Back from the university robotics group. They want a soft robotic lionfish: an untethered swimming robot with the fins of the real animal, soft to the touch, for a salt-water tank 0.5 m deep. They study machines whose working fluid also stores energy. The liquid that moves the fins must therefore supply at least a third of the electrical energy.

What they need:

- Three fish a year. This is a premium research product, and function comes before cost.
- Under 450 mm long and under 2.7 kg ready to swim, so that one person can lift it out.
- 7 hours of swimming on one preparation. Their duty averages 1.83 W at 5 V.
- The tail bends at least 30 degrees each way and goes from side to side within 8 s.
- The two side fins open at least 55 degrees within 30 s, and stay open without drawing power.
- It swims at or near the surface. No depth control is asked for, but a dead fish must come back up from the tank floor by itself.
- It floats belly down, within 20 degrees of level, with the side fins folded or open.
- Their software runs on an Arduino Uno R3, 68.6 x 53.4 mm, which has to go inside. Commands come by Bluetooth.
- Between runs they must restore the energy without opening the hull, and one action from outside must cut all power.

Salt water reaches everything outside, and the inside must stay dry. Repairs may take a workshop day.

We are a small soft-robotics workshop. Everything is assembled by hand, and three fish a year will not pay for hardened production tools.

## Design

**What the liquid has to do**

Seven hours at 1.83 W is 12.8 Wh. At 5 V that is 0.37 A, or 2.56 Ah through everything in series. The liquid must store charge, pass through small pumps and sit inside silicone. Vanadium in sulphuric acid would put strong acid into a hull that people handle, so I take zinc iodide, at about 1 V a cell.

Each half of the tail and each dorsal and side fin becomes a flat cell between two silicone skins: 5 mm of catholyte, a Nafion 115 membrane of 0.13 mm and 2 mm of anolyte, with 1 mm graphite felt on both sides. Polypropylene film lines the anode pocket. The catholyte is the part that gets pumped.

Cells that share a liquid cannot stand in series, because the liquid would short them. The two tail halves share one liquid. The dorsal sets and pectoral fins share another. The two pelvic fins are closed, so they could add two more stages. But each has room for only about 31 cm² of membrane and would carry the full current at 12 mA/cm². In parallel with the tail they would bring its stage from 92 to 154 cm² and from 4 to 2.4 mA/cm², but their liquid moves nothing. By membrane area they would give 62/154 of that stage's 20%, or 8%, which leaves 32% for the liquid that moves the fins, just short of a third. So the pelvic fins get no electrodes, and the same liquid fills them as ballast. I have two stages, 2 V in all, and a 3 V CR-V3 lithium battery makes up the 5 V. The cells then supply 2/5, or 40%, of the energy. The battery's 2.7 Ah lasts 2.7 / 0.366 = 7.4 h.

**Two pumps, two circuits**

One pump with valves would be lighter, but it would join the two liquids and lose a stage. The tasks also differ: the tail wants flow, while the side fins want to be held with the motor off.

The tail gets a reversible micro gear pump between its left and right chambers. One chamber with a reservoir would have to pull the tail to the other side by suction, against soft walls that fold in. With two chambers, what one gains the other loses. I estimate 19 mL for a full 35 degree bend. At 6 mL/s that takes 3.2 s, or 11 deg/s.

The fins get a peristaltic pump. Its tube runs on a 10 mm radius, so a turn moves 63 mm x 4.9 mm² = 0.31 mL. The rollers leave 1.35 mm for two tube walls of 0.75 mm, which pinches the tube shut and holds the fins. At 1700 deg/s it gives about 1.4 mL/s. Its 0.02 N m at that speed is 0.6 W, from 1.25 W of supply. The dorsal sets are its reservoir, cast in very soft Shore 00-30 silicone so that they can shrink, and filled 5 mL taut each.

**A tail that bends without a hinge**

Each half is Shore 20A silicone with 14 grooves at 5.8 mm pitch. The pleats between them have 1.2 mm walls and 2 mm hollows. The filled side grows longer. The two anode trays lie back to back round a polyethylene mesh, which keeps the centre from stretching. Ribs tie each roof to its tray; under the pleats they become two rows of posts.

I estimate that a full bend takes 0.3 to 0.4 bar. The pump puts 0.4 bar across the tail, which gives 0.13 N m, and 0.17 N m at its 0.5 bar peak. That is a narrow reserve. The fin blade is 1 mm clear PET, pegged between the halves.

**Side fins that swing on silicone**

A servo would give the torque easily, but it needs a shaft seal in salt water and leaves the liquid idle. Instead each fin stands on a Shore 60A root: a foot on the flank and a head under the fin, joined by two 2.5 mm webs. The axis leans 40 degrees, so the fin rises as it opens. A six-fold bellows of 40A silicone, with 0.8 mm walls, pushes the head away.

Counting only the open area of its necks, 228 mm² x 0.02 N/mm² x 19 mm gives 0.087 N m at 0.2 bar. I estimate 0.07 N m left at 65 degrees, against 0.05 N m needed under water. The fins need about 15 mL each, so 30 / 1.4 = 21 s for both.

The fin skins are also 60A, and ribs tie them together so that they do not balloon. Five 1.2 mm spring-steel rays lie in grooves of each inner skin. Bare, their ends could prick a hand or an eye, so a 3 mm silicone sheath is bonded over each ray's free length. Its end is closed and round, and the steel stops 4 mm short of it. The folded fin rests 5 degrees off the flank, so that its rays clear the bent tail.

**The hull and its trim**

A rounded body would look better, but it needs a curved lid and curved nests. I make the body a prism 68 mm wide, with 4 mm flanks and all rooms but the battery's open to the left. Pumps and boards drop straight in, and a flat cover closes it. The board room is 78 x 58 mm, which takes the Uno.

The electrolyte is heavy, so air rooms lie in the snout, brow, shoulder and under the back, the spines end in air pockets, and foam floats fill the tail's lobes. Below hangs a brass keel weight, 32 x 10 mm, on an M6 rod. It can slide 14.6 mm between the hangers to set the pitch. Penny washers of 4.7 g each in water set the buoyancy.

**Processes**

At three a year all our silicone parts except the keel hangers and ray sheaths are cast in closed moulds, which asks for rooms that open to a face of the casting. The bellows is stripped off a mandrel: its folds are 81 mm round inside and its necks 55 mm, so a neck must stretch by 47%. Felt, membrane and its fabric border, liner, mesh, foam, PET, the keel hangers and the one steel plate are laser cut, so a change costs only a new drawing. The keel weight is turned, the rays are cut to length and the current collectors are stitched from wire and thread. The ray sheaths are cut from 1 x 3 mm silicone tube, and a plug of silicone adhesive closes and rounds the end.

**Supply, leads and tubes**

The battery lies across the snout behind a bung in the right flank, in its own bay. A porous PTFE vent passes air to the hull but no water.

An M8 socket in the same flank takes a run plug, which closes the supply; unscrewing it is the stop. The plug is hard, and glue doesn't hold silicone on its nylon, so a tight silicone cap is pressed over its knurl. The fingers squeeze it into the knurl, so that it turns with the plug. In its place a bench supply charges each stage at 0.3 A with the battery out of circuit. Restoring 2.56 Ah takes at least 8.5 h.

A switch board under the Uno carries the fuse, pump transistors, reversing relay, Bluetooth module and a 12 V converter. It cuts off below 3.7 V, or when a stage falls to 0.5 V, so that the battery never reverses a cell. All its plugs face the open flank.

The tubes are silicone, 2.5 x 4 mm. They go on barbs and are bonded in sockets where they enter silicone. The hard elbow on each flank lies under a bonded silicone cap. Leads to the side fins pass the flanks in 1.2 mm holes, which are bonded shut.

**Building and repairing it**

Cells are stacked and closed on the bench. The service socket, boards and pumps go into the hull, then the dorsal sets and tail with their tubes already bonded in. Keel hangers, pelvic fins and the right side fin follow, and most of the liquid is injected by needle. The left fin is bonded to the cover, which lies beside the hull while its leads are plugged. The Uno goes on over the plugs. Both pumps run, every barb in the hull is checked for leaks, and only then is the cover bonded. The left fin is filled last, and both elbows get their caps. To renew a pump, the left elbow is uncapped and pulled, and the cover's bond is slit and made again.

**Check against the brief**

- Fluid's share of the energy: designed for 40%, 2 V of the 5 V, all from liquid that moves the fins. To be tested, since the tail halves alone must carry their stage for seven hours, at 4 mA/cm².
- Fins of the real animal: missed. Tail, dorsal, side and pelvic fins are there, but no anal fin; one must be added, or the group asked to do without.
- Length: met, about 406 mm from snout to tail fin, of 450 mm.
- Mass: met, 2.38 kg of 2.7 kg.
- Seven hours: 7.4 h from the battery's rating. To be tested, since the cells must deliver the same charge.
- Tail: designed for 35 degrees each way; 60 degrees from side to side takes 5.5 s. To be tested, because the pressure reserve is small; if it falls short, the pump must be stronger.
- Side fins: 65 degrees in 21 s, held by the pinched tube. To be tested.
- Level: I estimate 8 to 13 degrees nose up folded, and up to 16 nose down spread. To be tested. Belly down isn't shown: the air under the back lies only on the left, so the roll has to be worked out.
- Coming back up: to be tested. I estimate 20 to 27 g of spare lift, and the soft hull loses about 23 g on the tank floor. At the low end one washer must come off, which leaves under 2 g. The ray sheaths and soft caps take about 0.4 g of that. An anal fin, an aerial and covers for the keel and blade can use up the rest, so the lift must be weighed with them on, and more washers taken off if need be.
- Uno inside: met, in a room of 78 x 58 mm.
- Bluetooth: the module is fitted, but the link counts as missed until a test shows otherwise. I expect it to fail while the fish swims, because about 0.1 m of salt water above the hull absorbs most of a 2.4 GHz signal. It needs a module with an aerial lead, and an aerial above the water on a dorsal spine; height, seal and trim are to be tested.
- Dry inside at 0.5 m: to be tested, at the bonds, the bung and the socket's O-ring.
- Soft to the touch: met by the skins, the ray sheaths and the caps on the run plug and elbows, missed at the keel and the PET blade. Both need silicone covers, which have to be worked out. The keel's must let the weight slide and the washers be changed, and must fill with water, since trapped air would upset the trim. On the blade, 1 mm of silicone on each face would weigh over 2 g in water, more than the lift that is left, and would take 1 mm of the gap to the longest ray.
- Battery change and charging with the hull shut: access met, through the bung and the M8 socket. That the cells take back 2.56 Ah is to be tested.
- Power cut in one action: met out of the water, by unscrewing the run plug. In the tank this wets the socket's live contacts, and salt water can carry some current between them, so there it is to be tested. So is the cap's grip: if it slips on the plug under wet fingers, it must come off.
- Three a year by hand, without hardened tools: met by the chosen processes.
- Repair within a day: to be tested, since the cover's bond must cure again. Common one-part silicone cures only 2 to 3 mm a day, so a faster adhesive has to be chosen.
- Cost: not costed.
- Swimming near the surface: not shown. The spare lift keeps it up, but the thrust of a tail at 11 deg/s has to be worked out.

Some weak spots stay open. There are no position sensors, so pump running time sets every angle. The longest ray passes the fully bent tail by perhaps 3 mm, sheath included; its free length is 88 mm, as 90 mm would leave under 2 mm. The gap must be measured, and the ray cut shorter if it touches. The rays are 301 steel, which can pit in salt water, and need inspection; the sheaths must be slit for it and renewed. The brass keel weight corrodes too where its paint wears. Both need a metal that stands salt water better. The fish should be lifted out with its fins folded, which the group has yet to be asked.

**A hard keel and a deaf fish**

The model below still has a bare keel and tail blade, no anal fin, and an aerial under water. All hold up its release, since each misses something the group asked for.

design.py (build123d, millimetres) builds the pieces and their assembly, and ends with product, the parts list, where each made piece names the folder of its shop programs. Its other words: bodies: what moves as one, the first standing still; joins: how the copies of a body hold; joints: a tree, each at 0 in the pose drawn; loops: pins that close a linkage; cables: drawn only; order: each copy with the way it comes from, and how far; show: about six seconds of the product at work; flexes: a piece that bends as the hinge; yearly: how many are made in a year; spec: the ratings, loads, sizes and flows of such a product; drives: what moves each axis; balances: it walks, flies, swims or balances. Part 1 of 3:

FILE: design.py
"""Soft robotic lionfish. Every fin but the pelvic pair is a zinc-iodide flow cell between two cast silicone skins;
two pumps move the catholyte to bend the tail and to spread the pectoral fins.

Pieces are drawn in the fish's own frame: x aft from the snout, y up, z out of its left flank.
The dorsal sets are cast in Shore 00-30 silicone, the pectoral roots and skins in Shore 60A, their bellows in 40A, all else in 20A.
All silicone-to-silicone joints, tube entries and wire exits are bonded with silicone adhesive."""

from functools import cache
from math import acos, atan2, copysign, cos, degrees, radians, sin, tan

from build123d import *


LEFT, RIGHT = 1, -1
SIDES = (LEFT, RIGHT)
PITCH = 8

# ---- Body: a prism whose rooms open to the left, closed by the flank cover. Outlines are corners (x, y, radius), anticlockwise.
FLANK = 34
BODY_EDGE = 3.5
BELLY = -55
TAIL_ROOT, TAIL_RISE = (209, -14.5), 6
STERN_LOW, STERN_HIGH = -34.5, 45  # along the rear face, from the middle of the tail's root
FOREBODY = [(175.5, 51, 21), (71.5, 55.5, 15), (55.5, 44, 42), (41, 22, 6), (30.5, 19, 5), (25, 3, 15), (14.5, -7.5, 21), (-1, -13.5, 6),
            (-3, -26, 4), (14.5, -34.5, 63), (40, -44, 126), (92.5, BELLY, 105), (174.5, BELLY, 105)]
SHOULDER = (191, 43, 31)
MOUTH_Y, MOUTH_GAP, MOUTH_DEPTH = -22, 2.4, 4
ROOM_DEPTH = 30  # each way from the middle plane
SNOUT_ROOM = [(6.5, -26, 2), (21, -32, 2), (21, -7.5, 2), (6.5, -15, 2)]  # air
BROW_ROOM = [(32, 6, 2), (49, 6, 2), (49, 25, 2), (44, 18, 8), (34.5, 15, 3)]  # air
CHIN_ROOM = [(47, -33, 2), (55, -33, 2), (55, -21, 2), (47, -21, 2)]  # behind the hatch's floor
HEAD_ROOM = [(53, 8, 2), (66, 8, 2), (66, -11, 2), (91, -11, 2), (91, 40.5, 2), (66.5, 40.5, 2), (66.5, 48, 2), (53, 32, 4)]
BOARD_ROOM = [(95, -17.5, 2), (173, -17.5, 2), (173, 40.5, 2), (95, 40.5, 2)]
STERN_ROOM = [(177, -16, 2), (205, -16, 2), (201, 22, 2), (177, 22, 2)]
SHOULDER_ROOM = [(177, 26, 2), (203, 26, 2), (188.5, 40, 20), (177, 45.5, 2)]  # air that carries the tail
DECK_ROOM, DECK_WALL = [(76, 38, 2), (171, 38, 2), (171, 47, 2), (76, 50.5, 2)], 3.5  # air to the left of the dorsal sets, open to the rim; high up, it rights the fish
PUMP_BAY = [(86, -49, 2), (96, -50.5, 20), (174, -50.5, 20), (207, -44.5, 2), (205, -21, 2), (86, -21, 2)]
WAY_DEPTH = 21  # notches for the leads between the rooms
CABLE_WAYS = [(47, -23, 51, 14), (47, 8, 55, 14), (89, 4, 97, 40.5), (171, -2, 179, 20), (171, 28, 179, 37), (150, -23, 170, -15), (186, -23, 196, -14)]
STERN_WINDOW, STERN_WINDOW_DEPTH = (202, -40.5, 216, -20), 12
DORSAL_WINDOW, DORSAL_WINDOW_DEPTH = (74.5, 39, 89, 47), 14.5
FLANK_LEADS = ((77, 5), (72, 1))  # red and dark lead to the pectoral fin
HATCH_LEADS = ((49, -27), (52, -27))  # and to the battery, potted in the hatch's floor
PUMP_RIB, PUMP_RIB_GAP, NEST_PLAY = 6, 8, 0.3  # two ribs behind the tail pump; its barbs and the leads pass between them
HATCH, HATCH_CORNER, HATCH_DEPTH = (26, -35, 57, 1), 6, 10  # the battery's hatch in the right flank
BUNG_CAP, BUNG_WALL, BUNG_PRESS, BUNG_LEAD = 5, 2.5, 0.5, 2  # it is larger than the hatch by BUNG_PRESS a side
BEAD, BEAD_DEPTH, BEAD_PLAY = 1.2, 5.5, 0.2  # so far down, the hatch widens, and a bead on the bung's skirt snaps in behind the step
VENT_AT, VENT, VENT_PRESS = (49, -5), 3, 0.2  # a porous plug in the hatch's floor
GRIP, GRIP_DEPTH, GRIP_WEB = 18, 3, 3  # the sunk web by which the bung is pulled
TENON, SEAT_PLAY = 1.5, 0.15  # what is bonded to the hull stands so deep in a seat
POST, PAD_PLAY = 10, 0.5  # the cover's posts and pads, which keep pumps and boards in their nests

# ---- A cell, measured from the face on which its two skins meet; the cathode lies on the + side.
CATHODE_SPACE, ANODE_SPACE = 5, 2
FELT, MEMBRANE, BORDER, LINER = 1, 0.13, 0.1, 0.1
LEDGE = 1.5  # the membrane's seat round the pocket
LIP, LIP_PLAY = 0.8, 0.2  # the anode's skin stands round that seat, and a spigot of the cathode's skin enters it
FELT_PLAY = 0.5
ANODE_DEPTH = MEMBRANE + ANODE_SPACE + LINER
WIRE, WIRE_BEND, WIRE_TAIL = 0.25, 1.2, 3
WIRE_WAY, WIRE_GRIP = 0.35, 2
WIRE_Z = {"cathode": FELT + WIRE / 2, "anode": -MEMBRANE - FELT - WIRE / 2}
TUBE, TUBE_BORE = 4, 2.5
BARB, BARB_BORE = 3.1, 1.8  # stretches the tube's bore by a quarter
PORT_Z = 3
PORT_BORE, PORT_DEPTH, PORT_MOUTH, PORT_BOSS, PORT_BOSS_LENGTH = TUBE + 0.3, 6, 0.5, 8, 7  # the socket in which a tube is bonded
LEAD = 1.2

# ---- Tail, from the middle of its root.
TAIL = [(0, -32.5, 0), (59, -28.5, 23), (75.5, -43, 63), (96.5, -58, 32), (117.5, -62, 13), (130, -38, 84), (138.5, -4, 94), (136.5, 31.5, 84),
        (127, 56.5, 32), (113.5, 71.5, 10), (94.5, 51.5, 63), (79, 25, 17), (0, 33.5, 0)]
TAIL_HALF = [(0, 27.5), (84, 16.5), (142, 14.5)]  # half thickness along it
TAIL_EDGE = 6
TAIL_POCKET = [(4, -26.5, 2), (63, -21.5, 52), (128, -21.5, 3), (128, 20.5, 3), (73.5, 20.5, 52), (4, 26.5, 2)]
TAIL_WALL, MESH, MESH_LAP = 1.5, 0.3, 0.5  # the mesh lies in the middle plane, bonded over its whole face between the trays
TAIL_SEAM = MESH / 2 + TAIL_WALL + ANODE_DEPTH
TRAY_RIM = WIRE_GRIP
GROOVES, GROOVE_FIRST, GROOVE_PITCH, GROOVE, GROOVE_DEEPEST = 14, 7.7, 5.8, 1.4, 11
GROOVE_ENDS = ((59, -23), (73.5, 21))  # aft of x the grooves run out at y, short of the lower and the upper lobe
PLEAT_WALL, PLEAT_CROWN, PLEAT_CORNER = 1.2, 2, 4
# A rib ties each chamber's roof to its tray. Under the pleats it forks, and their hollows cut it into two rows of posts
TAIL_RIB, TAIL_RIB_START, TAIL_FORK, TAIL_PRONG_Y = 5, 14.5, (83, 92), 8
TAIL_PORT_Y = -20
TAIL_BEND_X, TAIL_SWING = 38, 35  # middle of the bend; degrees each way
FIN = [(132.5, -27.5, 2), (105, -28.5, 8), (90.5, -48.5, 21), (96.5, -75.5, 23), (136.5, -86, 52), (174.5, -60, 47), (189, -27.5, 32),
       (178.5, -3, 15), (201.5, 31.5, 47), (196.5, 84, 36), (136.5, 87, 84), (100, 69.5, 17), (103, 28.5, 8), (132.5, 26, 2)]
FIN_SHEET = 1
PEGS, PEG, PEG_LENGTH, PEG_PLAY = ((113.5, 44), (109, -42)), 5, 4, 0.4
LOBES = {"upper": [(84.5, 26, 2), (133, 26, 2), (123.5, 54.5, 28), (113.5, 65.5, 6), (97.5, 49, 59)],
         "lower": [(63.5, -27, 2), (78, -39.5, 59), (98, -54, 28), (115, -57.5, 9), (126, -36.5, 80), (128.5, -27, 2)]}  # floats that carry the tail
LOBE_DEPTH, LOBE_PLAY, PEG_BOSS = 12, 0.4, 10

# ---- Dorsal sets, in the body's frame. Spines: x at the root, rake, width, length.
SPINE_ROOT_Y = 58
SPINES = [(81.5, 8, 21, 105), (103, 18, 22, 114.5), (126, 21, 19, 117.5), (147, 30, 18, 118.5), (170, 55, 13.5, 117.5)]
SPINE_TIP, TIP_RIM, TIP_WALL = 35, 2.5, 1.5  # a closed air pocket, which keeps the fish upright
DORSAL_BASE = [(70, 44, 3), (174.5, 44, 3), (174.5, 60, 3), (70, 66, 3)]
DORSAL_RIM, DORSAL_WALL, DORSAL_EDGE, DORSAL_FOOT = 4, 2.8, 2.5, 2
DORSAL_SEAM = DORSAL_FOOT + DORSAL_WALL + ANODE_DEPTH
DORSAL_HALF = DORSAL_SEAM + CATHODE_SPACE + DORSAL_WALL
PORT_X = 84
DORSAL_SPARE = 5000  # mm3 of catholyte by which each set, the reservoir of a fin, is filled taut

# ---- Pectoral fins, from the middle of the root edge. Rays: the tip that it leaves, angle, length inside, the skin's sleeve, free length with its sheath.
PECTORAL_AT, PECTORAL_DROOP, PECTORAL_REST = (92, -3), 29.5, 5  # folded, it stands out a little, so that the tail clears its rays
PECTORAL = [(-2, -14.5, 3), (47, -50.5, 2.2), (61, -12.5, 34), (98.5, -17, 2.2), (92.5, 14.5, 21), (134.5, 22, 2.2), (116.5, 40, 15), (129, 60, 2.2),
            (98.5, 48.5, 12), (89, 74.5, 2.2), (-2, 21, 3)]
RAYS = [((86, 70), 30.5, 88, 10, 65), ((122, 54.5), 20, 97, 39, 88), ((126, 22.5), 12, 97, 7, 73), ((92.5, -13.5), -1, 42, 7, 63), ((44, -45), -35, 44, 6, 44)]
RAY, RAY_END, RAY_SLEEVE, RAY_Z = 1.2, 0.3, 4, 5
SHEATH, SHEATH_END = 3, 4  # soft tube over the free length; the steel stops so far short of its closed end
RAY_GROOVE = RAY + 0.1  # in the face toward the flank; the ray is bonded in it
# The skins are bonded to each other along the three middle rays and along short ribs between them, so that the fin cannot balloon. Ribs: outer end, angle, length.
RAY_RIB = 5.6
RIBS = [*((tip, angle, length) for (tip, angle, *_), length in zip(RAYS[1:-1], (97, 113, 74))), ((120, 38), 16, 56), ((97, 2.5), 5, 39), ((52, -31), -20, 17)]
FINGERS = [((24, 26), (88, 56)), ((9, 4.5), (108, 26.5)), ((9, -6.5), (87, -7.2)), ((10, -14), (42, -35))]  # the rooms between the rays, from mouth to end
PECTORAL_RIM, PECTORAL_WALL, PECTORAL_EDGE = 4.5, 2.5, 1.8
CRIMP, CRIMP_BORE, CRIMP_LENGTH = 2, 0.3, 12  # joins a collector to its lead
BOOT, BOOT_HALF, BOOT_GROOVE = (-8, -12, 0, 0), 3.5, CRIMP + 0.1  # on the root edge; the crimps stand out of it
HINGE_AT, HINGE_SKEW, PECTORAL_SWING = (0, 2), 40, 65  # the axis leans out of the flank, so the fin rises as it swings out
# The root: a foot on the flank and a head under the fin, joined by a web at each end of the axis; the bellows lies between them
ROOT_HEIGHT, ROOT_RELIEF = 17, 1.5  # the foot stays so far from the fin, and the head from the flank
ROOT_NOSE, ROOT_END, NOSE_CHAMFER = 7, 47, 5  # ahead of the axis and behind it; the chamfer lets the boot swing past
FOOT = [(-ROOT_NOSE, -18.5, 2), (8, -25, 4), (ROOT_END, -25, 2), (ROOT_END, -8, 2), (12, 16, 4), (-ROOT_NOSE, 16, 2)]
HEAD = [(-2, -10, 0), (38.5, -10, 0), (38.5, 27, 2), (10, 27, 4), (-2, 20, 2)]
WEB, WEB_RADIUS, WEB_NOTCH, WEB_WINDOW = 2.5, 1.5, 45, (3, 10)  # the waist, its radius, half the angle of the notch ahead, and the gap between the webs
STOP_X, STOP_Y, LUG, LUG_HEIGHT = 39.5, -17, 7, 6.5  # the folded fin lies on a post of the foot, and its weight hangs on that post by a lug; neither is bonded
FOLDS, FOLD, FOLD_FRONT, FOLD_WALL, FOLD_GAP, FOLD_SEAT = 6, (30, 23), 6.5, 0.8, 1, 0.8
FOLD_NECK, NECK_FRONT = (21.5, 15), 1.7  # a neck stretches by 47% as the bellows is stripped off its mandrel
ROOT_DUCT, ROOT_INLET = 4, (-14, 4)  # the bore of well and outlet; y and z of the tube's socket in the foot
NIPPLE, DOWEL, DOWEL_AT, DOWEL_LENGTH, DOWEL_PLAY = 7, 4, (7, 17), 2.8, 0.5  # on the fin: the nipple round its port and a dowel stand in the head

# ---- Pelvic fins and keel weight, in the body's frame.
PELVIC = [(97.5, BELLY, 4.5), (116.5, -86.5, 95), (155.5, -117.5, 43), (195, -100.5, 33), (203.5, BELLY, 24)]
PELVIC_RIM, PELVIC_WALL, PELVIC_EDGE, PELVIC_SEAM = 4, 3.8, 3, 25
PELVIC_TENON = (115, 155)  # on the inner skin, from x to x
KEEL_AT, KEEL, KEEL_LENGTH, KEEL_BORE, KEEL_CHAMFER = (148, -80), 32, 10, 6.5, 1  # it slides on its rod to set the pitch
KEEL_ROD, KEEL_ROD_LENGTH = 6, 80  # M6
HANGERS, HANGER_WIDTH, HANGER_FOOT, HANGER_BORE = (132, 175), 8, 20, KEEL_ROD + 0.2
TRIM_WASHERS, TRIM_WASHER = 2, (6.4, 25, 1.5)  # at each end of the rod, more or fewer for the water of the day; each weighs 4.7 g there
NUT, NUT_HEIGHT, LOCK_NUT_HEIGHT = 10, 5.2, 7  # ISO 4032 and ISO 7040

# ---- Pumps and boards.
FIN_PUMP_AT, FIN_MOTOR, FIN_MOTOR_LENGTH, FIN_HEAD, FIN_HEAD_LENGTH = (54, -1), 32, 20, 34, 17
PUMP_LOOP = DORSAL_SEAM + PORT_Z  # radius of the tube round the rollers
ROLLERS, ROLLER, PUMP_SHAFT, ROTOR_PLAY = 3, 5, 2, 0.1
PINCH = 0.9 * (TUBE - TUBE_BORE)  # between roller and track: a tenth less than the tube's two walls
TEE_HUB, TEE_BARB = 5, 6
DORSAL_TEE_Y, PECTORAL_TEE = 26, (63, 28)  # the fins' tubes leave the flanks higher, so that the pump's tube does not kink
TUBE_BEND, DORSAL_TUBE_BEND = 3 * TUBE, 11
TAIL_PUMP_AT, TAIL_MOTOR, TAIL_MOTOR_LENGTH = (62, -35.5), 19, 32
TAIL_FLANGE, TAIL_FLANGE_LENGTH, TAIL_HEAD, BARB_LENGTH = 26, 6, (16, 24, 28), 10
UNO, PCB = (68.6, 53.4), 1.6  # Arduino Uno R3
UNO_X, UNO_Y, UNO_SOCKET, HEADER_BASE, PIN_PITCH = 165.5, -16.2, 8.5, 2.5, 2.54
STACKER = 16  # the headers' height; the plugs and their leads lie between the switch board and the Uno
UNO_HOLES = [(14, 2.5), (15.3, 50.7), (66.1, 7.6), (66.1, 35.5)]
UNO_HEADERS = [(27.94, 2.54, 8), (50.8, 2.54, 6), (18.8, 50.8, 10), (45.72, 50.8, 8)]  # first pin and count, Uno R3 shield pattern
SHIELD = (-10, 0, 73, UNO[1])  # in the Uno's frame; its ends lie in a rebate
RADIO, RADIO_AT = (37, 16, 3.5), (38, 15)
BOOST, BOOST_AT = (13, 8, 3.5), (10, 8)
BATTERY, BATTERY_AT = (52, 28.6, 14.4), (29.5, -17)  # CR-V3; it lies across the snout and trims the tail
BATTERY_SOCKET, BATTERY_SOCKET_AT = (6, 9, 4.5), (49.5, -17)  # JST PH, in line; it lies under the bung
SERVICE_AT, SERVICE, SERVICE_INSIDE, SERVICE_FLANGE, SERVICE_NOSE = (157, 29), 8, 10, (12, 5), 6  # M8 x 1 circular connector, IEC 61076-2-104
SERVICE_NUT, RUN_PLUG = (10, 2.5), (12, 10)
CAP, CAP_PLAY, CAP_PRESS = 1.5, 0.5, 0.4  # silicone over the run plug and the elbows; the plug's cap stays so far from the socket, and its bore is so much too tight
SERVICE_FLAT, SERVICE_PLAY, SERVICE_HOLE = 3.3, 0.2, 14.5  # the flat of its thread, from the axis; the flank's hole round its flange
SERVICE_PLATE, SERVICE_SHEET = (138, 14, 172.8, 40.3), 1.5  # in the board room's corner, bonded to the flank
CONTROLLER, CONTROLLER_AT, CONTROLLER_PLUG_Y, CONTROLLER_PLUG = (42, 25, 6), (183, 3), 12, 8
PLUGS = {"tail": (3, 19, 4), "dorsal": (63, 39, 4), "left fin": (63, 32, 2), "right fin": (63, 25, 2), "battery": (2, 46, 3),
         "fin pump": (63, 16, 3), "controller": (-4, 19, 5), "service": (-4, 36, 6)}  # first pin and count, in the Uno's frame; all face the open flank
PLUG_HEIGHT, PLUG_PITCH = 8, 2  # JST PH; only the cells' plugs have 2 or 4 pins, the others are keyed by spare pins


# ---------------------------------------------------------------- sketches and paths

def polar(length, angle):
    return Vector(length * cos(radians(angle)), length * sin(radians(angle)))


def outline(corners, inset=0):
    """The face inside corners (x, y, radius), moved inward by inset. Radii shrink where a side is too short for them."""
    count = len(corners)
    points = [Vector(x, y) for x, y, _ in corners]
    ways = [(points[(k + 1) % count] - points[k]).normalized() for k in range(count)]
    turns = [atan2(ways[k - 1].cross(ways[k]).Z, ways[k - 1].dot(ways[k])) for k in range(count)]
    inward = [Vector(-way.Y, way.X) for way in ways]
    points = [p + (inward[k - 1] + inward[k]) * (inset / (1 + cos(turns[k]))) for k, p in enumerate(points)]
    radii = [r and max(r - inset * (1 if turn > 0 else -1), 1) for (_, _, r), turn in zip(corners, turns)]
    legs = [r * tan(abs(turn) / 2) for r, turn in zip(radii, turns)]
    room = [min(1, 0.97 * (points[(k + 1) % count] - points[k]).length / (legs[k] + legs[(k + 1) % count] or 1)) for k in range(count)]
    legs = [leg * min(room[k - 1], room[k]) for k, leg in enumerate(legs)]
    with BuildSketch() as face:
        with BuildLine():
            for k, p in enumerate(points):
                after = (k + 1) % count
                if legs[k]:
                    TangentArc(p - ways[k - 1] * legs[k], p + ways[k] * legs[k], tangent=ways[k - 1])
                Line(p + ways[k] * legs[k], points[after] - ways[k] * legs[after])
        make_face()
    return face.sketch


def window(x0, y0, x1, y1, radius=1):
    return outline([(x0, y0, radius), (x1, y0, radius), (x1, y1, radius), (x0, y1, radius)])


def path(points, radius):
    """Straight runs through points, joined by bends of that radius."""
    points = [Vector(p) for p in points]
    with BuildLine() as line:
        start = points[0]
        for before, corner, after in zip(points, points[1:], points[2:]):
            come, go = (corner - before).normalized(), (after - corner).normalized()
            leg = radius * tan(acos(come.dot(go)) / 2)
            if (corner - come * leg - start).length > 1e-6:
                Line(start, corner - come * leg)
            start = corner + go * leg
            TangentArc(corner - come * leg, start, tangent=come)
        Line(start, points[-1])
    return Wire(line.edges())


def swept(route, outside, bore=0):
    with BuildPart() as run:
        with BuildSketch(Plane(route @ 0, z_dir=route % 0)):
            Circle(outside / 2)
            if bore:
                Circle(bore / 2, mode=Mode.SUBTRACT)
        sweep(path=route)
    return run.part


def slab(sketch, z0, z1, edge=0):
    """A prism from z0 to z1, its edge at z1 rounded."""
    with BuildPart() as prism:
        extrude(sketch.moved(Pos(0, 0, z0)), z1 - z0, dir=(0, 0, 1))
        if edge:
            fillet(prism.edges().group_by(Axis.Z)[-1 if z1 > z0 else 0], edge)
    return prism.part


def rod(start, way, length, diameter):
    with BuildPart() as bar:
        with BuildSketch(Plane(start, z_dir=way)):
            Circle(diameter / 2)
        extrude(amount=length)
    return bar.part


def hexagon(across_flats, z0, z1):
    with BuildSketch() as section:
        RegularPolygon(across_flats / 2, 6, major_radius=False)
    return slab(section.sketch, z0, z1)


def port(mouth, way, length):
    """A tube's socket with its lead-in, and the passage that goes on from its shoulder."""
    with BuildPart() as hole:
        with BuildSketch(Plane.XZ):
            Polygon((0, 0), (PORT_BORE / 2 + PORT_MOUTH, 0), (PORT_BORE / 2, PORT_MOUTH), (PORT_BORE / 2, PORT_DEPTH),
                    (TUBE_BORE / 2, PORT_DEPTH), (TUBE_BORE / 2, length), (0, length), align=None)
        revolve(axis=Axis.Z)
    return hole.part.moved(Location(Plane(mouth, z_dir=way)))


def handed(part, hand):
    """The part as drawn, or its mirror image in the xy plane."""
    with BuildPart() as piece:
        add(part)
        if hand < 0:
            mirror(about=Plane.XY, mode=Mode.REPLACE)
    return piece.part


# ---------------------------------------------------------------- frames

TAIL_FRAME = Pos(*TAIL_ROOT) * Rot(0, 0, TAIL_RISE)
UNO_BACK = STACKER + UNO_SOCKET + PCB
UNO_FRAME = Pos(UNO_X, UNO_Y, UNO_BACK) * Rot(0, 180, 0)  # solder side to the left
SHIELD_FRAME = Pos(UNO_X, UNO_Y) * Rot(0, 180, 0)
ROOT_FRAME = Pos(*PECTORAL_AT) * Rot(0, 0, -PECTORAL_DROOP)
HINGE_FRAME = Pos(*HINGE_AT, ROOT_HEIGHT / 2) * Rot(90 - HINGE_SKEW, 0, 0)  # of the left root: z is the axis, and the fin sets off along y
SERVICE_FRAME = Pos(*SERVICE_AT, -ROOM_DEPTH) * Rot(180, 0, 0)


def spot(frame, *point):
    return (frame * Pos(*point)).position


def hinge(side):
    """The pectoral fin's axis, in the root's frame, from the flank."""
    return Axis((*HINGE_AT, side * ROOT_HEIGHT / 2), (0, -side * cos(radians(HINGE_SKEW)), sin(radians(HINGE_SKEW))))


def root_top(side):
    """Where the root meets the fin."""
    return Pos(0, 0, side * ROOT_HEIGHT) * Rot(0, -side * PECTORAL_REST, 0)


def bellows_frame(side):
    """In the root's frame: z is the way in which the bellows opens."""
    return Pos(*HINGE_AT, side * ROOT_HEIGHT / 2) * Rot(-side * HINGE_SKEW, 0, 0)


def flank(side):
    return ROOT_FRAME * Pos(0, 0, side * FLANK)


def seam(cell, side):
    """The frame of the face on which a cell's skins meet."""
    if cell == "pectoral":
        return flank(side) * root_top(side) * Pos(0, 0, side * (PECTORAL_WALL + CATHODE_SPACE))
    return {"tail": TAIL_FRAME * Pos(0, 0, side * TAIL_SEAM), "dorsal": Pos(0, 0, side * DORSAL_SEAM), "pelvic": Pos(0, 0, side * PELVIC_SEAM)}[cell]


def facing(cell, side):
    """Which way the cathode lies: outward, but toward the root in the pectoral fins."""
    return -side if cell == "pectoral" else side


# ---------------------------------------------------------------- the cells' outlines

def lip(cell):
    """The height at which the skins' rims meet; the tail's tray needs no lip, as it lies in a recess."""
    return 0 if cell == "tail" else LIP


def spine_frame(x, rake):
    return Pos(x, SPINE_ROOT_Y) * Rot(0, 0, -rake)


def spine(x, rake, width, length, inset=0, start=-6, end=None):
    """One spine; its tip is pointed in front and round behind."""
    half = width / 2
    top = [(half, end + inset, 0), (-half, end + inset, 0)] if end else [(half, length - 0.2 * width, 0.7 * width), (-half, length + 1, 3.2)]
    return outline([(-half, start - inset, 0), (half, start - inset, 0), *top], inset).moved(spine_frame(x, rake))


@cache
def pocket(cell, grow=0):
    """The wetted room of a cell, grown all round."""
    if cell == "dorsal":
        with BuildSketch() as comb:
            add(outline(DORSAL_BASE, DORSAL_RIM - grow))
            for x, rake, width, length in SPINES:
                add(spine(x, rake, width, length, DORSAL_RIM - grow, end=length - SPINE_TIP + grow))
        return comb.sketch
    if cell == "pectoral":
        with BuildSketch() as fan:
            add(outline(PECTORAL, PECTORAL_RIM - grow))
            for tip, angle, length in RIBS:
                with Locations(Pos(*tip) * Rot(0, 0, angle)):
                    SlotCenterToCenter(2 * length, RAY_RIB - 2 * grow, mode=Mode.SUBTRACT)
        return fan.sketch
    if cell == "tail":
        prongs = [[(TAIL_RIB_START, way * TAIL_PRONG_Y), (TAIL_FORK[0], way * TAIL_PRONG_Y), (TAIL_FORK[1], 0)] for way in SIDES]
        with BuildSketch() as channels:
            add(outline(TAIL_POCKET, -grow))
            for rib in (*prongs, [(TAIL_FORK[1], 0), (TAIL_HALF[-1][0], 0)]):
                SlotArc(path(rib, TAIL_RIB), TAIL_RIB - 2 * grow, mode=Mode.SUBTRACT)
        return channels.sketch
    return outline(PELVIC, PELVIC_RIM - grow)


def collector_route(cell, pole):
    """The stitch line of a current collector, from its tail outside the rim, a short way along the rim, and over the felt"""
    cathode = pole == "cathode"
    if cell == "tail":
        y, wall, near, far, row = (-12 if cathode else -8), TAIL_POCKET[0][0] - WIRE_GRIP / 2, 8, 123, 18
        upper = [(far, row), (far, 7), (94, 7), (87, 13), (near, 13), (near, 2), (80, 2)]
        return [(-WIRE_TAIL, y), (wall, y), (wall, row), *upper, *((u, -v) for u, v in upper[::-1]), (near, -row)]
    if cell == "dorsal":
        route, x = [], (76 if cathode else 78.5)
        front, floor = (edge + DORSAL_RIM - WIRE_GRIP / 2 for edge in DORSAL_BASE[0][:2])
        for root, rake, _, length in SPINES:
            frame = spine_frame(root, rake)
            route += [spot(frame, u, v) for u, v in ((-1.5, -4), (-1.5, length - SPINE_TIP - 5), (1.5, length - SPINE_TIP - 5), (1.5, -4))]
        return [(x, DORSAL_BASE[0][1] - WIRE_TAIL), (x, floor), (front, floor), (front, SPINE_ROOT_Y), (79.5, SPINE_ROOT_Y), *[(p.X, p.Y) for p in route[1:-1]]]
    if cell == "pectoral":
        wall = PECTORAL[0][0] + PECTORAL_RIM - WIRE_GRIP / 2
        fan = []
        for mouth, end in ((Vector(a), Vector(b)) for a, b in FINGERS):
            aside = Vector(0, 0, 1.5).cross((end - mouth).normalized())
            fan += [(p.X, p.Y) for p in (mouth + aside, end + aside, end - aside, mouth - aside)]
        y, leave, fan = (-3, 15, fan[:-1]) if cathode else (-9, -1, fan[:0:-1])
        return [(PECTORAL[0][0] - WIRE_TAIL, y), (wall, y), (wall, leave), *fan]


@cache
def wire_way(cell, pole):
    """The cranked slot in which a collector leaves the cell; it takes the pull off the felt, and fills with adhesive as the rim is bonded."""
    with BuildSketch() as slot:
        with BuildLine():
            add(path(collector_route(cell, pole)[:5 if cell == "dorsal" else 4], WIRE_BEND).edges())
        trace(line_width=WIRE_WAY)
    return slab(slot.sketch, 0, FELT + WIRE) if pole == "cathode" else slab(slot.sketch, lip(cell), -MEMBRANE - FELT - WIRE)


# ---------------------------------------------------------------- layers that every cell has

def make_electrode(cell):
    """Graphite felt; as an anode it is plated with zinc by the first charge."""
    return slab(pocket(cell, -FELT_PLAY), 0, FELT)


def make_membrane(cell):
    """Cation-exchange membrane; its edge is bonded between the skins."""
    return slab(pocket(cell, LEDGE), 0, MEMBRANE)


def make_border(cell):
    """Sheer fabric, heat-embossed on the membrane's edge so that the adhesive grips it."""
    with BuildPart() as border:
        extrude(pocket(cell, LEDGE), BORDER)
        extrude(pocket(cell), BORDER, mode=Mode.SUBTRACT)
    return border.part


def make_liner(cell):
    """Polypropylene film that keeps the electrolyte out of the silicone."""
    return slab(pocket(cell), 0, LINER)


def make_collector(cell, pole):
    """Stitched along the felt; the stitches are drawn flat"""
    return swept(path(collector_route(cell, pole), WIRE_BEND), WIRE)


def make_catholyte(cell):
    return slab(pocket(cell), 0, CATHODE_SPACE - FELT - WIRE)


def make_anolyte(cell):
    return slab(pocket(cell), 0, ANODE_SPACE - FELT - WIRE)


def anode_room(cell):
    with BuildPart() as room:
        extrude(pocket(cell), -ANODE_DEPTH)
        add(slab(pocket(cell, LEDGE + (LIP_PLAY if lip(cell) else 0)), lip(cell), -MEMBRANE - BORDER))
        add(wire_way(cell, "anode"))
        if lip(cell):
            add(wire_way(cell, "cathode"))
    return room.part


def spigot(cell):
    """It locates the cathode's skin inside the lip, and presses on the membrane's edge."""
    return slab(pocket(cell, LEDGE), 0, LIP)


def cathode_room(cell):
    with BuildPart() as room:
        extrude(pocket(cell), CATHODE_SPACE)
        add(wire_way(cell, "cathode"))
    return room.part


# ---------------------------------------------------------------- dorsal sets

def dorsal_blank(height):
    """Base and spines, each with its own round edge."""
    with BuildPart() as blank:
        add(slab(outline(DORSAL_BASE), LIP, height, DORSAL_EDGE))
        for x, rake, width, length in SPINES:
            half = width / 2
            blade = outline([(-half, -7, 3.2), (half, -7, 3.2), (half, length - 0.2 * width, 0.7 * width), (-half, length + 1, 3.2)])
            add(slab(blade.moved(spine_frame(x, rake)), LIP, height, DORSAL_EDGE))
    return blank.part


def tip_pockets(cell_depth):
    depth = cell_depth + copysign(DORSAL_WALL - TIP_WALL, cell_depth)
    return [slab(spine(*sizes, TIP_RIM, start=sizes[3] - SPINE_TIP + DORSAL_RIM + 1), LIP, depth) for sizes in SPINES]


DORSAL_MOUTH = DORSAL_BASE[0][1] - PORT_BOSS_LENGTH


def dorsal_port():
    return port((PORT_X, DORSAL_MOUTH, PORT_Z), (0, 1, 0), PORT_BOSS_LENGTH + DORSAL_RIM)


def make_dorsal_outer_skin(side):
    edge, half = DORSAL_BASE[0][1], PORT_BOSS / 2
    with BuildPart() as skin:
        add([dorsal_blank(CATHODE_SPACE + DORSAL_WALL), spigot("dorsal")])
        with BuildSketch(Plane.YZ.offset(PORT_X)):  # the port's boss, stepped round the other skin's lip
            Polygon((DORSAL_MOUTH, PORT_Z - half), (edge, PORT_Z - half), (edge, LIP), (edge + DORSAL_EDGE, LIP), (edge + DORSAL_EDGE, PORT_Z + half),
                    (DORSAL_MOUTH, PORT_Z + half), align=None)
        extrude(amount=half, both=True)
        add([cathode_room("dorsal"), *tip_pockets(CATHODE_SPACE), dorsal_port()], mode=Mode.SUBTRACT)
    return handed(skin.part, side)


def make_dorsal_inner_skin(side):
    with BuildPart() as skin:
        add(dorsal_blank(-ANODE_DEPTH - DORSAL_WALL))
        add(slab(outline(DORSAL_BASE), 0, -DORSAL_SEAM))  # the two sets meet on these feet
        add([anode_room("dorsal"), *tip_pockets(-ANODE_DEPTH)], mode=Mode.SUBTRACT)
    return handed(skin.part, side)


# ---------------------------------------------------------------- pelvic fins and keel

def make_pelvic_outer_skin(side):
    with BuildPart() as skin:
        add([slab(outline(PELVIC), LIP, CATHODE_SPACE + PELVIC_WALL, PELVIC_EDGE), spigot("pelvic")])
        add(slab(pocket("pelvic"), 0, CATHODE_SPACE), mode=Mode.SUBTRACT)
    return handed(skin.part, side)


def pelvic_tenon(play=0):
    """It stands in a mortise of the belly; in the cell's frame."""
    fore, aft = PELVIC_TENON
    return slab(window(fore - play, BELLY - TENON, aft + play, BELLY + TENON, 0), LIP + play, PELVIC_EDGE - ANODE_DEPTH - PELVIC_WALL - play)


def make_pelvic_inner_skin(side):
    with BuildPart() as skin:
        add([slab(outline(PELVIC), LIP, -ANODE_DEPTH - PELVIC_WALL, PELVIC_EDGE), pelvic_tenon()])
        add([slab(pocket("pelvic"), LIP, -ANODE_DEPTH), slab(pocket("pelvic", LEDGE + LIP_PLAY), LIP, 0)], mode=Mode.SUBTRACT)
    return handed(skin.part, side)


def make_pelvic_ballast():
    """The cells' liquid, but without electrodes: these fins move nothing, so they give no energy either."""
    return slab(pocket("pelvic"), 0, ANODE_DEPTH + CATHODE_SPACE)


def make_keel_weight():
    with BuildPart() as weight:
        Cylinder(KEEL / 2, KEEL_LENGTH)
        chamfer(weight.edges().filter_by(GeomType.CIRCLE), KEEL_CHAMFER)
        Hole(KEEL_BORE / 2)
    return weight.part


def make_keel_hanger():
    """One of the two lugs that carry the keel's rod; it stands in a mortise of the belly."""
    with BuildPart() as hanger:
        with BuildSketch():
            Circle(HANGER_FOOT / 2)
            Rectangle(HANGER_FOOT, BELLY + TENON - KEEL_AT[1], align=(Align.CENTER, Align.MIN))
            Circle(HANGER_BORE / 2, mode=Mode.SUBTRACT)
        extrude(amount=HANGER_WIDTH)
    return hanger.part


def make_keel_rod():
    with BuildPart() as stud:
        add(rod((0, 0, 0), (0, 0, -1), KEEL_ROD_LENGTH, KEEL_ROD))
        chamfer(stud.edges().sort_by(Axis.Z)[0], KEEL_ROD / 10)
    return stud.part


def make_nut(across_flats, height, thread):
    with BuildPart() as nut:
        add(hexagon(across_flats, 0, height))
        Hole(thread / 2)
    return nut.part


def make_lock_nut():
    with BuildPart() as nut:
        add([hexagon(NUT, 0, NUT_HEIGHT), rod((0, 0, 0), (0, 0, 1), LOCK_NUT_HEIGHT, NUT - 1)])
        Hole(KEEL_ROD / 2)
    return nut.part


def make_trim_washer():
    bore, outside, thickness = TRIM_WASHER
    with BuildPart() as washer:
        add(rod((0, 0, 0), (0, 0, 1), thickness, outside))
        Hole(bore / 2)
    return washer.part


# ---------------------------------------------------------------- pectoral fins

def make_ray(number):
    _, _, inside, sleeve, free = RAYS[number - 1]
    with BuildPart() as ray:
        add(rod((0, 0, 0), (1, 0, 0), inside + sleeve + free - SHEATH_END, RAY))
        chamfer(ray.edges().filter_by(GeomType.CIRCLE), RAY_END)
    return ray.part


def make_sheath(number):
    """A tube of 1 mm bore, stretched over the ray and bonded; adhesive closes and rounds its end."""
    free = RAYS[number - 1][-1]
    with BuildPart() as sheath:
        add(rod((0, 0, 0), (1, 0, 0), free, SHEATH))
        fillet(sheath.edges().sort_by(Axis.X)[-1], SHEATH / 2 - 0.1)
        add(rod((0, 0, 0), (1, 0, 0), free - SHEATH_END, RAY), mode=Mode.SUBTRACT)
    return sheath.part


def ray_place(number, hand=1):
    tip, angle, inside, _, _ = RAYS[number - 1]
    return Pos(*tip, hand * RAY_Z) * Rot(0, 0, angle) * Pos(-inside, 0)


def pectoral_blank():
    with BuildPart() as blank:
        add([slab(outline(PECTORAL), LIP, CATHODE_SPACE + PECTORAL_WALL, PECTORAL_EDGE), spigot("pectoral"), slab(window(*BOOT, 2), LIP, BOOT_HALF)])
        for tip, angle, _, sleeve, _ in RAYS:
            add(rod(Vector(*tip, RAY_Z) - polar(RAY_SLEEVE, angle), polar(1, angle), RAY_SLEEVE + sleeve, RAY_SLEEVE))
    return blank.part


def crimp_place(pole):
    """The mouth of a crimp, in the cell's frame: it takes the last 2 mm of its collector's tail."""
    x, y = collector_route("pectoral", pole)[0]
    return Pos(x + WIRE_GRIP, y, WIRE_Z[pole]) * Rot(0, -90, 0)


def make_crimp():
    """It is coated with the adhesive that pots it."""
    with BuildPart() as crimp:
        add(rod((0, 0, 0), (0, 0, 1), CRIMP_LENGTH, CRIMP))
        with Locations(*((0, way * CRIMP / 2, CRIMP_LENGTH - 4) for way in SIDES)):
            Box(CRIMP, CRIMP / 3, 3, mode=Mode.SUBTRACT)
        add(rod((0, 0, 0), (0, 0, 1), WIRE_GRIP, CRIMP_BORE), mode=Mode.SUBTRACT)
    return crimp.part


def boot_grooves():
    """Each holds a crimp in adhesive, so that the lead bends and the collector does not."""
    half = BOOT_GROOVE / 2
    return [slab(window(BOOT[0], y - half, x, y + half, 0), z - half, max(z + half, LIP)) for x, y, z in (crimp_place(pole).position for pole in WIRE_Z)]


def ray_groove(number):
    _, _, inside, sleeve, _ = RAYS[number - 1]
    with BuildPart() as groove:
        with BuildSketch(Plane.YZ), Locations((0, RAY_SLEEVE / 2)):
            SlotCenterToCenter(RAY_SLEEVE, RAY_GROOVE, rotation=90)
        extrude(amount=inside + sleeve + RAY)
    return groove.part.moved(ray_place(number))


FOLD_THICK = 2 * FOLD_WALL + FOLD_GAP
FOLD_PITCH = FOLD_THICK + FOLD_GAP
BELLOWS_HALF = (FOLDS * FOLD_PITCH - FOLD_GAP) / 2
FOLD_LEAN = 1 / tan(radians(HINGE_SKEW))  # each fold is shifted along the axis, so that all lie midway between flank and fin
NECK_X, END_Y = FOLD_FRONT + NECK_FRONT + FOLD_NECK[0] / 2, FOLD_LEAN * (BELLOWS_HALF - FOLD_THICK / 2)
FIN_PORT = spot(bellows_frame(LEFT), NECK_X, END_Y, BELLOWS_HALF)  # the middle of the bellows' upper mouth


def make_pectoral_inner_skin(side):
    """The cathode skin, with the grooves of the five rays; the bellows fills it through the nipple."""
    face = CATHODE_SPACE + PECTORAL_WALL
    with BuildPart() as skin:
        add(pectoral_blank())
        add([rod((*at, face), (0, 0, 1), DOWEL_LENGTH, size) for at, size in (((FIN_PORT.X, FIN_PORT.Y), NIPPLE), (DOWEL_AT, DOWEL))])
        chamfer(skin.edges().group_by(Axis.Z)[-1], PORT_MOUTH)
        add(slab(window(STOP_X, STOP_Y, ROOT_END, STOP_Y + LUG), face, face + LUG_HEIGHT, PORT_MOUTH))
        add([cathode_room("pectoral"), *boot_grooves(), *(ray_groove(n + 1) for n in range(len(RAYS)))], mode=Mode.SUBTRACT)
        add(rod((FIN_PORT.X, FIN_PORT.Y, CATHODE_SPACE), (0, 0, 1), PECTORAL_WALL + DOWEL_LENGTH, ROOT_DUCT), mode=Mode.SUBTRACT)
    return handed(skin.part, -side)


def make_pectoral_outer_skin(side):
    with BuildPart() as skin:
        add([slab(outline(PECTORAL), LIP, -ANODE_DEPTH - PECTORAL_WALL, PECTORAL_EDGE), slab(window(*BOOT, 2), LIP, -BOOT_HALF)])
        add([anode_room("pectoral"), *boot_grooves()], mode=Mode.SUBTRACT)
    return handed(skin.part, -side)


def bellows(wall=0):
    """The flat folds and the necks between them; less their wall, the hollow."""
    with BuildPart() as stack:
        for k in range(1 - FOLDS, FOLDS):
            z, is_fold = k * FOLD_PITCH / 2, (k + FOLDS) % 2
            x, (length, width), half = (FOLD_FRONT + FOLD[0] / 2, FOLD, FOLD_THICK / 2 - wall) if is_fold else (NECK_X, FOLD_NECK, FOLD_GAP / 2 + wall)
            with BuildPart(mode=Mode.PRIVATE) as leaf:
                with BuildSketch(Plane.XY.offset(z)), Locations((x, FOLD_LEAN * z)):
                    SlotOverall(length - 2 * wall, width - 2 * wall)
                extrude(amount=half, both=True)
                if is_fold:  # the two end faces keep their full width, to be bonded
                    fillet([edge for edge in leaf.edges().filter_by(Plane.XY) if abs(edge.center().Z) < BELLOWS_HALF - FOLD_WALL / 2], half - 0.1)
            add(leaf.part)
    return stack.part


@cache
def bellows_hollow(beyond=0):
    """It is open at both ends, as wide as a neck."""
    with BuildPart() as hollow:
        add(bellows(FOLD_WALL))
        for end in SIDES:
            with BuildSketch(Plane.XY.offset(end * (BELLOWS_HALF - FOLD_WALL))), Locations((NECK_X, end * END_Y)):
                SlotOverall(*(size - 2 * FOLD_WALL for size in FOLD_NECK))
            extrude(amount=end * (FOLD_WALL + beyond))
    return hollow.part


def make_pectoral_chamber(side):
    """The bellows. Its end faces are bonded in the root's slot, and the liquid presses them on."""
    with BuildPart() as chamber:
        add(bellows())
        add(bellows_hollow(), mode=Mode.SUBTRACT)
    return handed(chamber.part, side)


def root_inlet():
    return port((-ROOT_NOSE, *ROOT_INLET), (1, 0, 0), ROOT_NOSE + NECK_X)


def root_gaps():
    """Seen along the axis: the notch ahead of the webs, and behind them the slot with the shoulders that locate the bellows."""
    slot, fore, far = BELLOWS_HALF - FOLD_SEAT, FOLD_FRONT - SEAT_PLAY, ROOT_END + 1
    notch_tip, slot_tip = (WEB / 2 + WEB_RADIUS * (1 - 1 / sin(angle)) for angle in (radians(WEB_NOTCH), atan2(slot, fore - WEB / 2)))
    wide = (far - notch_tip) * tan(radians(WEB_NOTCH))
    upper = [(far, BELLOWS_HALF), (fore, BELLOWS_HALF), (fore, slot)]
    return [outline([(-notch_tip, 0, WEB_RADIUS), (-far, wide, 0), (-far, -wide, 0)]),
            outline([(slot_tip, 0, WEB_RADIUS), *((x, -y, 0) for x, y in upper[::-1]), *((x, y, 0) for x, y in upper)])]


def make_pectoral_root(side):
    """The bellows opens it, and its two webs, far apart, make the head turn about the skew axis; emptied, it springs back."""
    waist, top = Plane(bellows_frame(LEFT)), ROOT_HEIGHT + LUG_HEIGHT
    with BuildPart() as head:
        add(slab(outline(HEAD), ROOT_RELIEF, top))
        split(bisect_by=waist)
        swung = Location(hinge(LEFT).position) * Location((0, 0, 0), hinge(LEFT).direction, -PECTORAL_SWING) * Location(-hinge(LEFT).position)
        split(bisect_by=Plane(swung * Pos(0, 0, ROOT_RELIEF / 3)))  # its nose clears the flank with the fin spread
    with BuildPart() as root:
        extrude(outline(FOOT), ROOT_HEIGHT - ROOT_RELIEF)
        split(bisect_by=waist, keep=Keep.BOTTOM)
        split(bisect_by=Plane((NOSE_CHAMFER - ROOT_NOSE, 0, ROOT_HEIGHT - ROOT_RELIEF), z_dir=(1, 0, -1)))
        add(head.part)
        add([slab(gap, -ROOT_END, ROOT_END).moved(HINGE_FRAME) for gap in root_gaps()], mode=Mode.SUBTRACT)
        with BuildSketch(Plane(HINGE_FRAME * Rot(0, 90, 0))):
            RectangleRounded(*WEB_WINDOW[::-1], 1)
        extrude(amount=ROOT_NOSE, both=True, mode=Mode.SUBTRACT)
        extrude(outline(FOOT), -TENON)
        extrude(outline([(STOP_X, FOOT[2][1], 0), FOOT[2], (ROOT_END, STOP_Y, 0), (STOP_X, STOP_Y, 0)]), top)
        split(bisect_by=Plane(root_top(LEFT)), keep=Keep.BOTTOM)
        for (x, y), size in (((FIN_PORT.X, FIN_PORT.Y), NIPPLE), (DOWEL_AT, DOWEL)):
            add(rod((x, y, spot(root_top(LEFT), x, y, -DOWEL_LENGTH - DOWEL_PLAY).Z), (0, 0, 1), top, size + DOWEL_PLAY), mode=Mode.SUBTRACT)
        add([root_inlet(), rod((NECK_X, ROOT_INLET[0], ROOT_INLET[1] - ROOT_DUCT / 2), (0, 0, 1), top, ROOT_DUCT),
             rod((FIN_PORT.X, FIN_PORT.Y, FIN_PORT.Z - ROOT_DUCT), (0, 0, 1), top, ROOT_DUCT)], mode=Mode.SUBTRACT)
    return handed(root.part, side)


# ---------------------------------------------------------------- tail

@cache
def tail_taper():
    with BuildLine() as taper:
        ThreePointArc(*TAIL_HALF)
    return taper.edge()


def tail_half(x):
    return tail_taper().find_intersection_points(Axis((x, 0, 0), (0, 1, 0)))[0].Y


def groove_floor(x):
    return max(TAIL_SEAM + CATHODE_SPACE + PLEAT_CROWN, tail_half(x) - GROOVE_DEEPEST)


@cache
def tail_blank():
    """One half of the tail with its grooves, from the middle plane."""
    with BuildPart() as blank:
        with BuildSketch(Plane.XZ):
            with BuildLine():
                add(tail_taper())
                Polyline(TAIL_HALF[0], (0, 0), (TAIL_HALF[-1][0], 0), TAIL_HALF[-1])
            make_face()
        extrude(amount=110, both=True)
        extrude(outline(TAIL), FLANK, mode=Mode.INTERSECT)
        crown = max(blank.faces().filter_by(GeomType.CYLINDER), key=lambda face: face.area)
        fillet([edge for edge in crown.edges() if edge.center().X > 1], TAIL_EDGE)
        for x in (GROOVE_FIRST + k * GROOVE_PITCH for k in range(GROOVES)):
            low, high = (end if x > start else 2 * end for start, end in GROOVE_ENDS)
            with BuildSketch(Plane.YZ.offset(x)):
                Polygon((low + 2, groove_floor(x)), (high - 2, groove_floor(x)), (high + 12, FLANK), (low - 12, FLANK), align=None)
        extrude(amount=GROOVE / 2, both=True, mode=Mode.SUBTRACT)
    return blank.part


@cache
def pleat_rooms():
    """The hollow of each pleat, open to the cathode space; it joins the three channels."""
    rooms, width = [], GROOVE_PITCH - GROOVE - 2 * PLEAT_WALL
    for x in (GROOVE_FIRST + (k + 0.5) * GROOVE_PITCH for k in range(GROOVES - 1)):
        span = outline(TAIL_POCKET, FELT_PLAY).face().intersect(Edge.make_line((x, -50), (x, 50))).edges()[0].bounding_box()
        floor, top = TAIL_SEAM, tail_half(x) - PLEAT_CROWN
        section = outline([(span.min.Y, floor, 0), (span.max.Y, floor, 0), (span.max.Y, top, PLEAT_CORNER), (span.min.Y, top, PLEAT_CORNER)])
        rooms.append(slab(section, 0, width).moved(Location(Plane.YZ.offset(x - width / 2))))
    return rooms


def tail_port():
    return port((-PORT_BOSS_LENGTH, TAIL_PORT_Y, TAIL_SEAM + PORT_Z), (1, 0, 0), PORT_BOSS_LENGTH + TAIL_POCKET[0][0])


def tail_wire_ways():
    """The collectors' slots, continued through the front wall."""
    return [slab(window(-WIRE_TAIL, y - WIRE_WAY / 2, TAIL_POCKET[0][0] - TRAY_RIM, y + WIRE_WAY / 2, 0), 0, TAIL_SEAM)
            for pole in ("cathode", "anode") for _, y in collector_route("tail", pole)[:1]]


def make_tail_mesh():
    """Polyethylene mesh that keeps the tail's centre from stretching. It is laid in the cold adhesive between the trays, which joins them through it; drawn without its holes"""
    return slab(outline(TAIL_POCKET, -MESH_LAP), 0, MESH)


def tray_blank():
    return slab(outline(TAIL_POCKET, -TRAY_RIM), 0, TAIL_SEAM)


def lobe(name, inset=0):
    with BuildSketch() as room:
        add(outline(LOBES[name], inset))
        with Locations(*PEGS):
            Circle(PEG_BOSS / 2 + inset, mode=Mode.SUBTRACT)
    return room.sketch


def lobe_rooms():
    return [slab(lobe(name), 0, FIN_SHEET / 2 + LOBE_DEPTH) for name in LOBES]


def make_float(name):
    """Closed-cell foam; the four bear the weight of the tail's electrolyte, so that the fish floats only a little nose up."""
    return slab(lobe(name, LOBE_PLAY), 0, LOBE_DEPTH)

def make_tail_chamber(side):
    """A pleated half. The side that is filled grows longer and bends the tail to the other side."""
    with BuildPart() as chamber:
        add(tail_blank())
        with Locations((-PORT_BOSS_LENGTH / 2, TAIL_PORT_Y, TAIL_SEAM + PORT_Z)):
            Box(PORT_BOSS_LENGTH, PORT_BOSS, PORT_BOSS)
        add(tray_blank(), mode=Mode.SUBTRACT)
        add([cathode_room("tail").moved(Pos(0, 0, TAIL_SEAM)), *pleat_rooms(), *lobe_rooms(), tail_port()], mode=Mode.SUBTRACT)
        add(tail_wire_ways(), mode=Mode.SUBTRACT)
        extrude(outline(FIN), FIN_SHEET / 2, mode=Mode.SUBTRACT)
        with BuildSketch(Plane.XY.offset(FIN_SHEET / 2)), Locations(*PEGS):  # the right half's pegs pass through the fin into the left half
            Circle((PEG + PEG_PLAY * (side == LEFT)) / 2)
        if side == LEFT:
            extrude(amount=PEG_LENGTH, mode=Mode.SUBTRACT)
        else:
            extrude(amount=-PEG_LENGTH - FIN_SHEET / 2)
    return handed(chamber.part, side)


def make_tail_inner_skin(side):
    """The anode tray; the two lie back to back round the mesh as the stiffer centre of the tail. Its rim and ribs are bonded to the chamber's."""
    with BuildPart() as skin:
        add(tray_blank().moved(Pos(0, 0, -TAIL_SEAM)))
        add([anode_room("tail"), make_tail_mesh().moved(Pos(0, 0, -TAIL_SEAM - MESH / 2))], mode=Mode.SUBTRACT)
    return handed(skin.part, side)


def make_tail_fin():
    with BuildPart() as fin:
        extrude(outline(FIN), FIN_SHEET)
        with Locations(*PEGS):
            Hole((PEG + PEG_PLAY) / 2)
    return fin.part


# ---------------------------------------------------------------- body

def body_shape():
    low, high = (spot(TAIL_FRAME, 0, y) for y in (STERN_LOW, STERN_HIGH))
    return outline([*FOREBODY, (low.X, low.Y, 4), (high.X, high.Y, 5), SHOULDER])


@cache
def body_blank():
    with BuildPart() as blank:
        extrude(body_shape(), FLANK, both=True)
        fillet([edge for end in (0, -1) for edge in blank.edges().group_by(Axis.Z)[end]], BODY_EDGE)
        snout = FOREBODY[8][0] - 1
        mouth = [(snout, MOUTH_Y - MOUTH_GAP, 0), (snout + MOUTH_DEPTH + 2, MOUTH_Y, 0.4), (snout, MOUTH_Y + MOUTH_GAP, 0)]
        extrude(outline(mouth), FLANK, both=True, mode=Mode.SUBTRACT)
    return blank.part


def nest(x, y, length, diameter):
    """A round seat along x, with a slot up to the rim through which its pump goes in."""
    return [rod((x, y, 0), (1, 0, 0), length, diameter), slab(window(x, y - diameter / 2, x + length, y + diameter / 2, 0), 0, ROOM_DEPTH)]


def dorsal_seat():
    with BuildPart() as seat:
        add(slab(outline(DORSAL_BASE), 0, DORSAL_HALF, DORSAL_EDGE))
        add(slab(spine(*SPINES[-1], start=-7), 0, DORSAL_HALF))
        extrude(window(*DORSAL_WINDOW), DORSAL_WINDOW_DEPTH)
        mirror(about=Plane.XY)
    return seat.part


def flank_holes(side, leads):
    return [rod((*at, side * ROOM_DEPTH), (0, 0, side), FLANK - ROOM_DEPTH, size) for at, size in ((PECTORAL_TEE, PORT_BORE), *((at, LEAD) for at in leads))]


GEAR_HEAD_X = TAIL_PUMP_AT[0] + TAIL_MOTOR_LENGTH + TAIL_FLANGE_LENGTH
HATCH_FLOOR = HATCH_DEPTH - FLANK


def battery_bay():
    """The hatch and the battery's nest. The vent lets their air into the rooms but no water, so that a leak there wets only the battery."""
    (x, y), (length, width, height) = BATTERY_AT, BATTERY
    with BuildPart() as bay:
        add([slab(bung_outline(0), -FLANK, HATCH_FLOOR), slab(bung_outline(-BEAD - BEAD_PLAY), BEAD_DEPTH - FLANK, HATCH_FLOOR)])
        extrude(window(*HATCH, HATCH_CORNER).moved(Pos(0, 0, PORT_MOUTH - FLANK)), -PORT_MOUTH, taper=-45)
        add(slab(window(x - NEST_PLAY, y - width / 2 - NEST_PLAY, x + height + NEST_PLAY, y + width / 2 + NEST_PLAY, 1), HATCH_FLOOR, HATCH_FLOOR + length))
    return bay.part


def root_seat(side):
    return slab(outline(FOOT, -SEAT_PLAY), 0, -side * TENON).moved(flank(side))


def belly_seats():
    """Mortises for the pelvic fins and the keel's hangers."""
    half, across = HANGER_WIDTH / 2 + SEAT_PLAY, HANGER_FOOT / 2 + SEAT_PLAY
    return [*(handed(pelvic_tenon(SEAT_PLAY), side).moved(seam("pelvic", side)) for side in SIDES),
            *(slab(window(x - half, BELLY - TENON, x + half, BELLY + TENON, 0), -across, across) for x in HANGERS)]


def make_body():
    """Pumps and boards drop into their nests from the left; the battery goes in from the right."""
    with BuildPart() as body:
        add(body_blank())
        split(bisect_by=Plane.XY.offset(ROOM_DEPTH), keep=Keep.BOTTOM)
        for room in (SNOUT_ROOM, BROW_ROOM, HEAD_ROOM, BOARD_ROOM, STERN_ROOM, SHOULDER_ROOM, PUMP_BAY):
            extrude(outline(room), ROOM_DEPTH, both=True, mode=Mode.SUBTRACT)
        add(slab(outline(DECK_ROOM), DORSAL_HALF + DECK_WALL, ROOM_DEPTH), mode=Mode.SUBTRACT)
        x, y = FIN_PUMP_AT
        add([*nest(x, y, FIN_MOTOR_LENGTH, FIN_MOTOR), *nest(x + FIN_MOTOR_LENGTH, y, FIN_HEAD_LENGTH, FIN_HEAD),
             *nest(*TAIL_PUMP_AT, TAIL_MOTOR_LENGTH, TAIL_MOTOR)], mode=Mode.SUBTRACT)
        x, y = GEAR_HEAD_X + TAIL_HEAD[0] + NEST_PLAY, TAIL_PUMP_AT[1]
        for low, high in ((PUMP_BAY[1][1], y - PUMP_RIB_GAP / 2), (y + PUMP_RIB_GAP / 2, PUMP_BAY[-1][1])):
            extrude(window(x, low, x + PUMP_RIB, high, 0), ROOM_DEPTH, both=True)
        add([battery_bay(), slab(outline(CHIN_ROOM), -WAY_DEPTH, ROOM_DEPTH), *(rod((*at, HATCH_FLOOR), (0, 0, 1), -WAY_DEPTH - HATCH_FLOOR, LEAD) for at in HATCH_LEADS)], mode=Mode.SUBTRACT)
        add(rod((*VENT_AT, HATCH_FLOOR), (0, 0, 1), -WAY_DEPTH - HATCH_FLOOR, VENT - VENT_PRESS), mode=Mode.SUBTRACT)
        x, y = CONTROLLER_AT
        add(slab(window(x, y - CONTROLLER[0] / 2, x + PCB, y + CONTROLLER[0] / 2, 0), -CONTROLLER[1] / 2, ROOM_DEPTH), mode=Mode.SUBTRACT)
        add(slab(window(UNO_X - SHIELD[2], UNO_Y, UNO_X - SHIELD[0], UNO_Y + SHIELD[3]), -PCB, ROOM_DEPTH), mode=Mode.SUBTRACT)
        add([slab(window(*way), -WAY_DEPTH, ROOM_DEPTH) for way in CABLE_WAYS], mode=Mode.SUBTRACT)
        add([dorsal_seat(), root_seat(RIGHT), *belly_seats()], mode=Mode.SUBTRACT)
        extrude(window(*STERN_WINDOW), STERN_WINDOW_DEPTH, both=True, mode=Mode.SUBTRACT)
        add([*flank_holes(RIGHT, FLANK_LEADS), rod((*SERVICE_AT, -FLANK), (0, 0, 1), FLANK - ROOM_DEPTH, SERVICE_HOLE)], mode=Mode.SUBTRACT)
    return body.part


def bung_outline(inset):
    x0, y0, x1, y1 = HATCH
    return window(x0 + inset, y0 + inset, x1 - inset, y1 - inset, HATCH_CORNER - inset)


def make_battery_bung():
    """A stopper, flush in the hatch. Its cap is squeezed all round and seals; its skirt gives way, and the bead keeps it in."""
    x0, y0, x1, y1 = HATCH
    with BuildPart() as bung:
        extrude(bung_outline(-BUNG_PRESS), HATCH_DEPTH)
        add(slab(bung_outline(-BEAD), BEAD_DEPTH + BEAD_PLAY, HATCH_DEPTH))
        chamfer(bung.edges().group_by(Axis.Z)[-1], BUNG_LEAD)
        add(slab(bung_outline(BUNG_WALL), BUNG_CAP, HATCH_DEPTH), mode=Mode.SUBTRACT)
        with BuildSketch(), Locations(((x0 + x1) / 2, (y0 + y1) / 2)):
            Circle(GRIP / 2)
            Rectangle(GRIP, GRIP_WEB, mode=Mode.SUBTRACT)
        extrude(amount=GRIP_DEPTH, mode=Mode.SUBTRACT)
    return bung.part
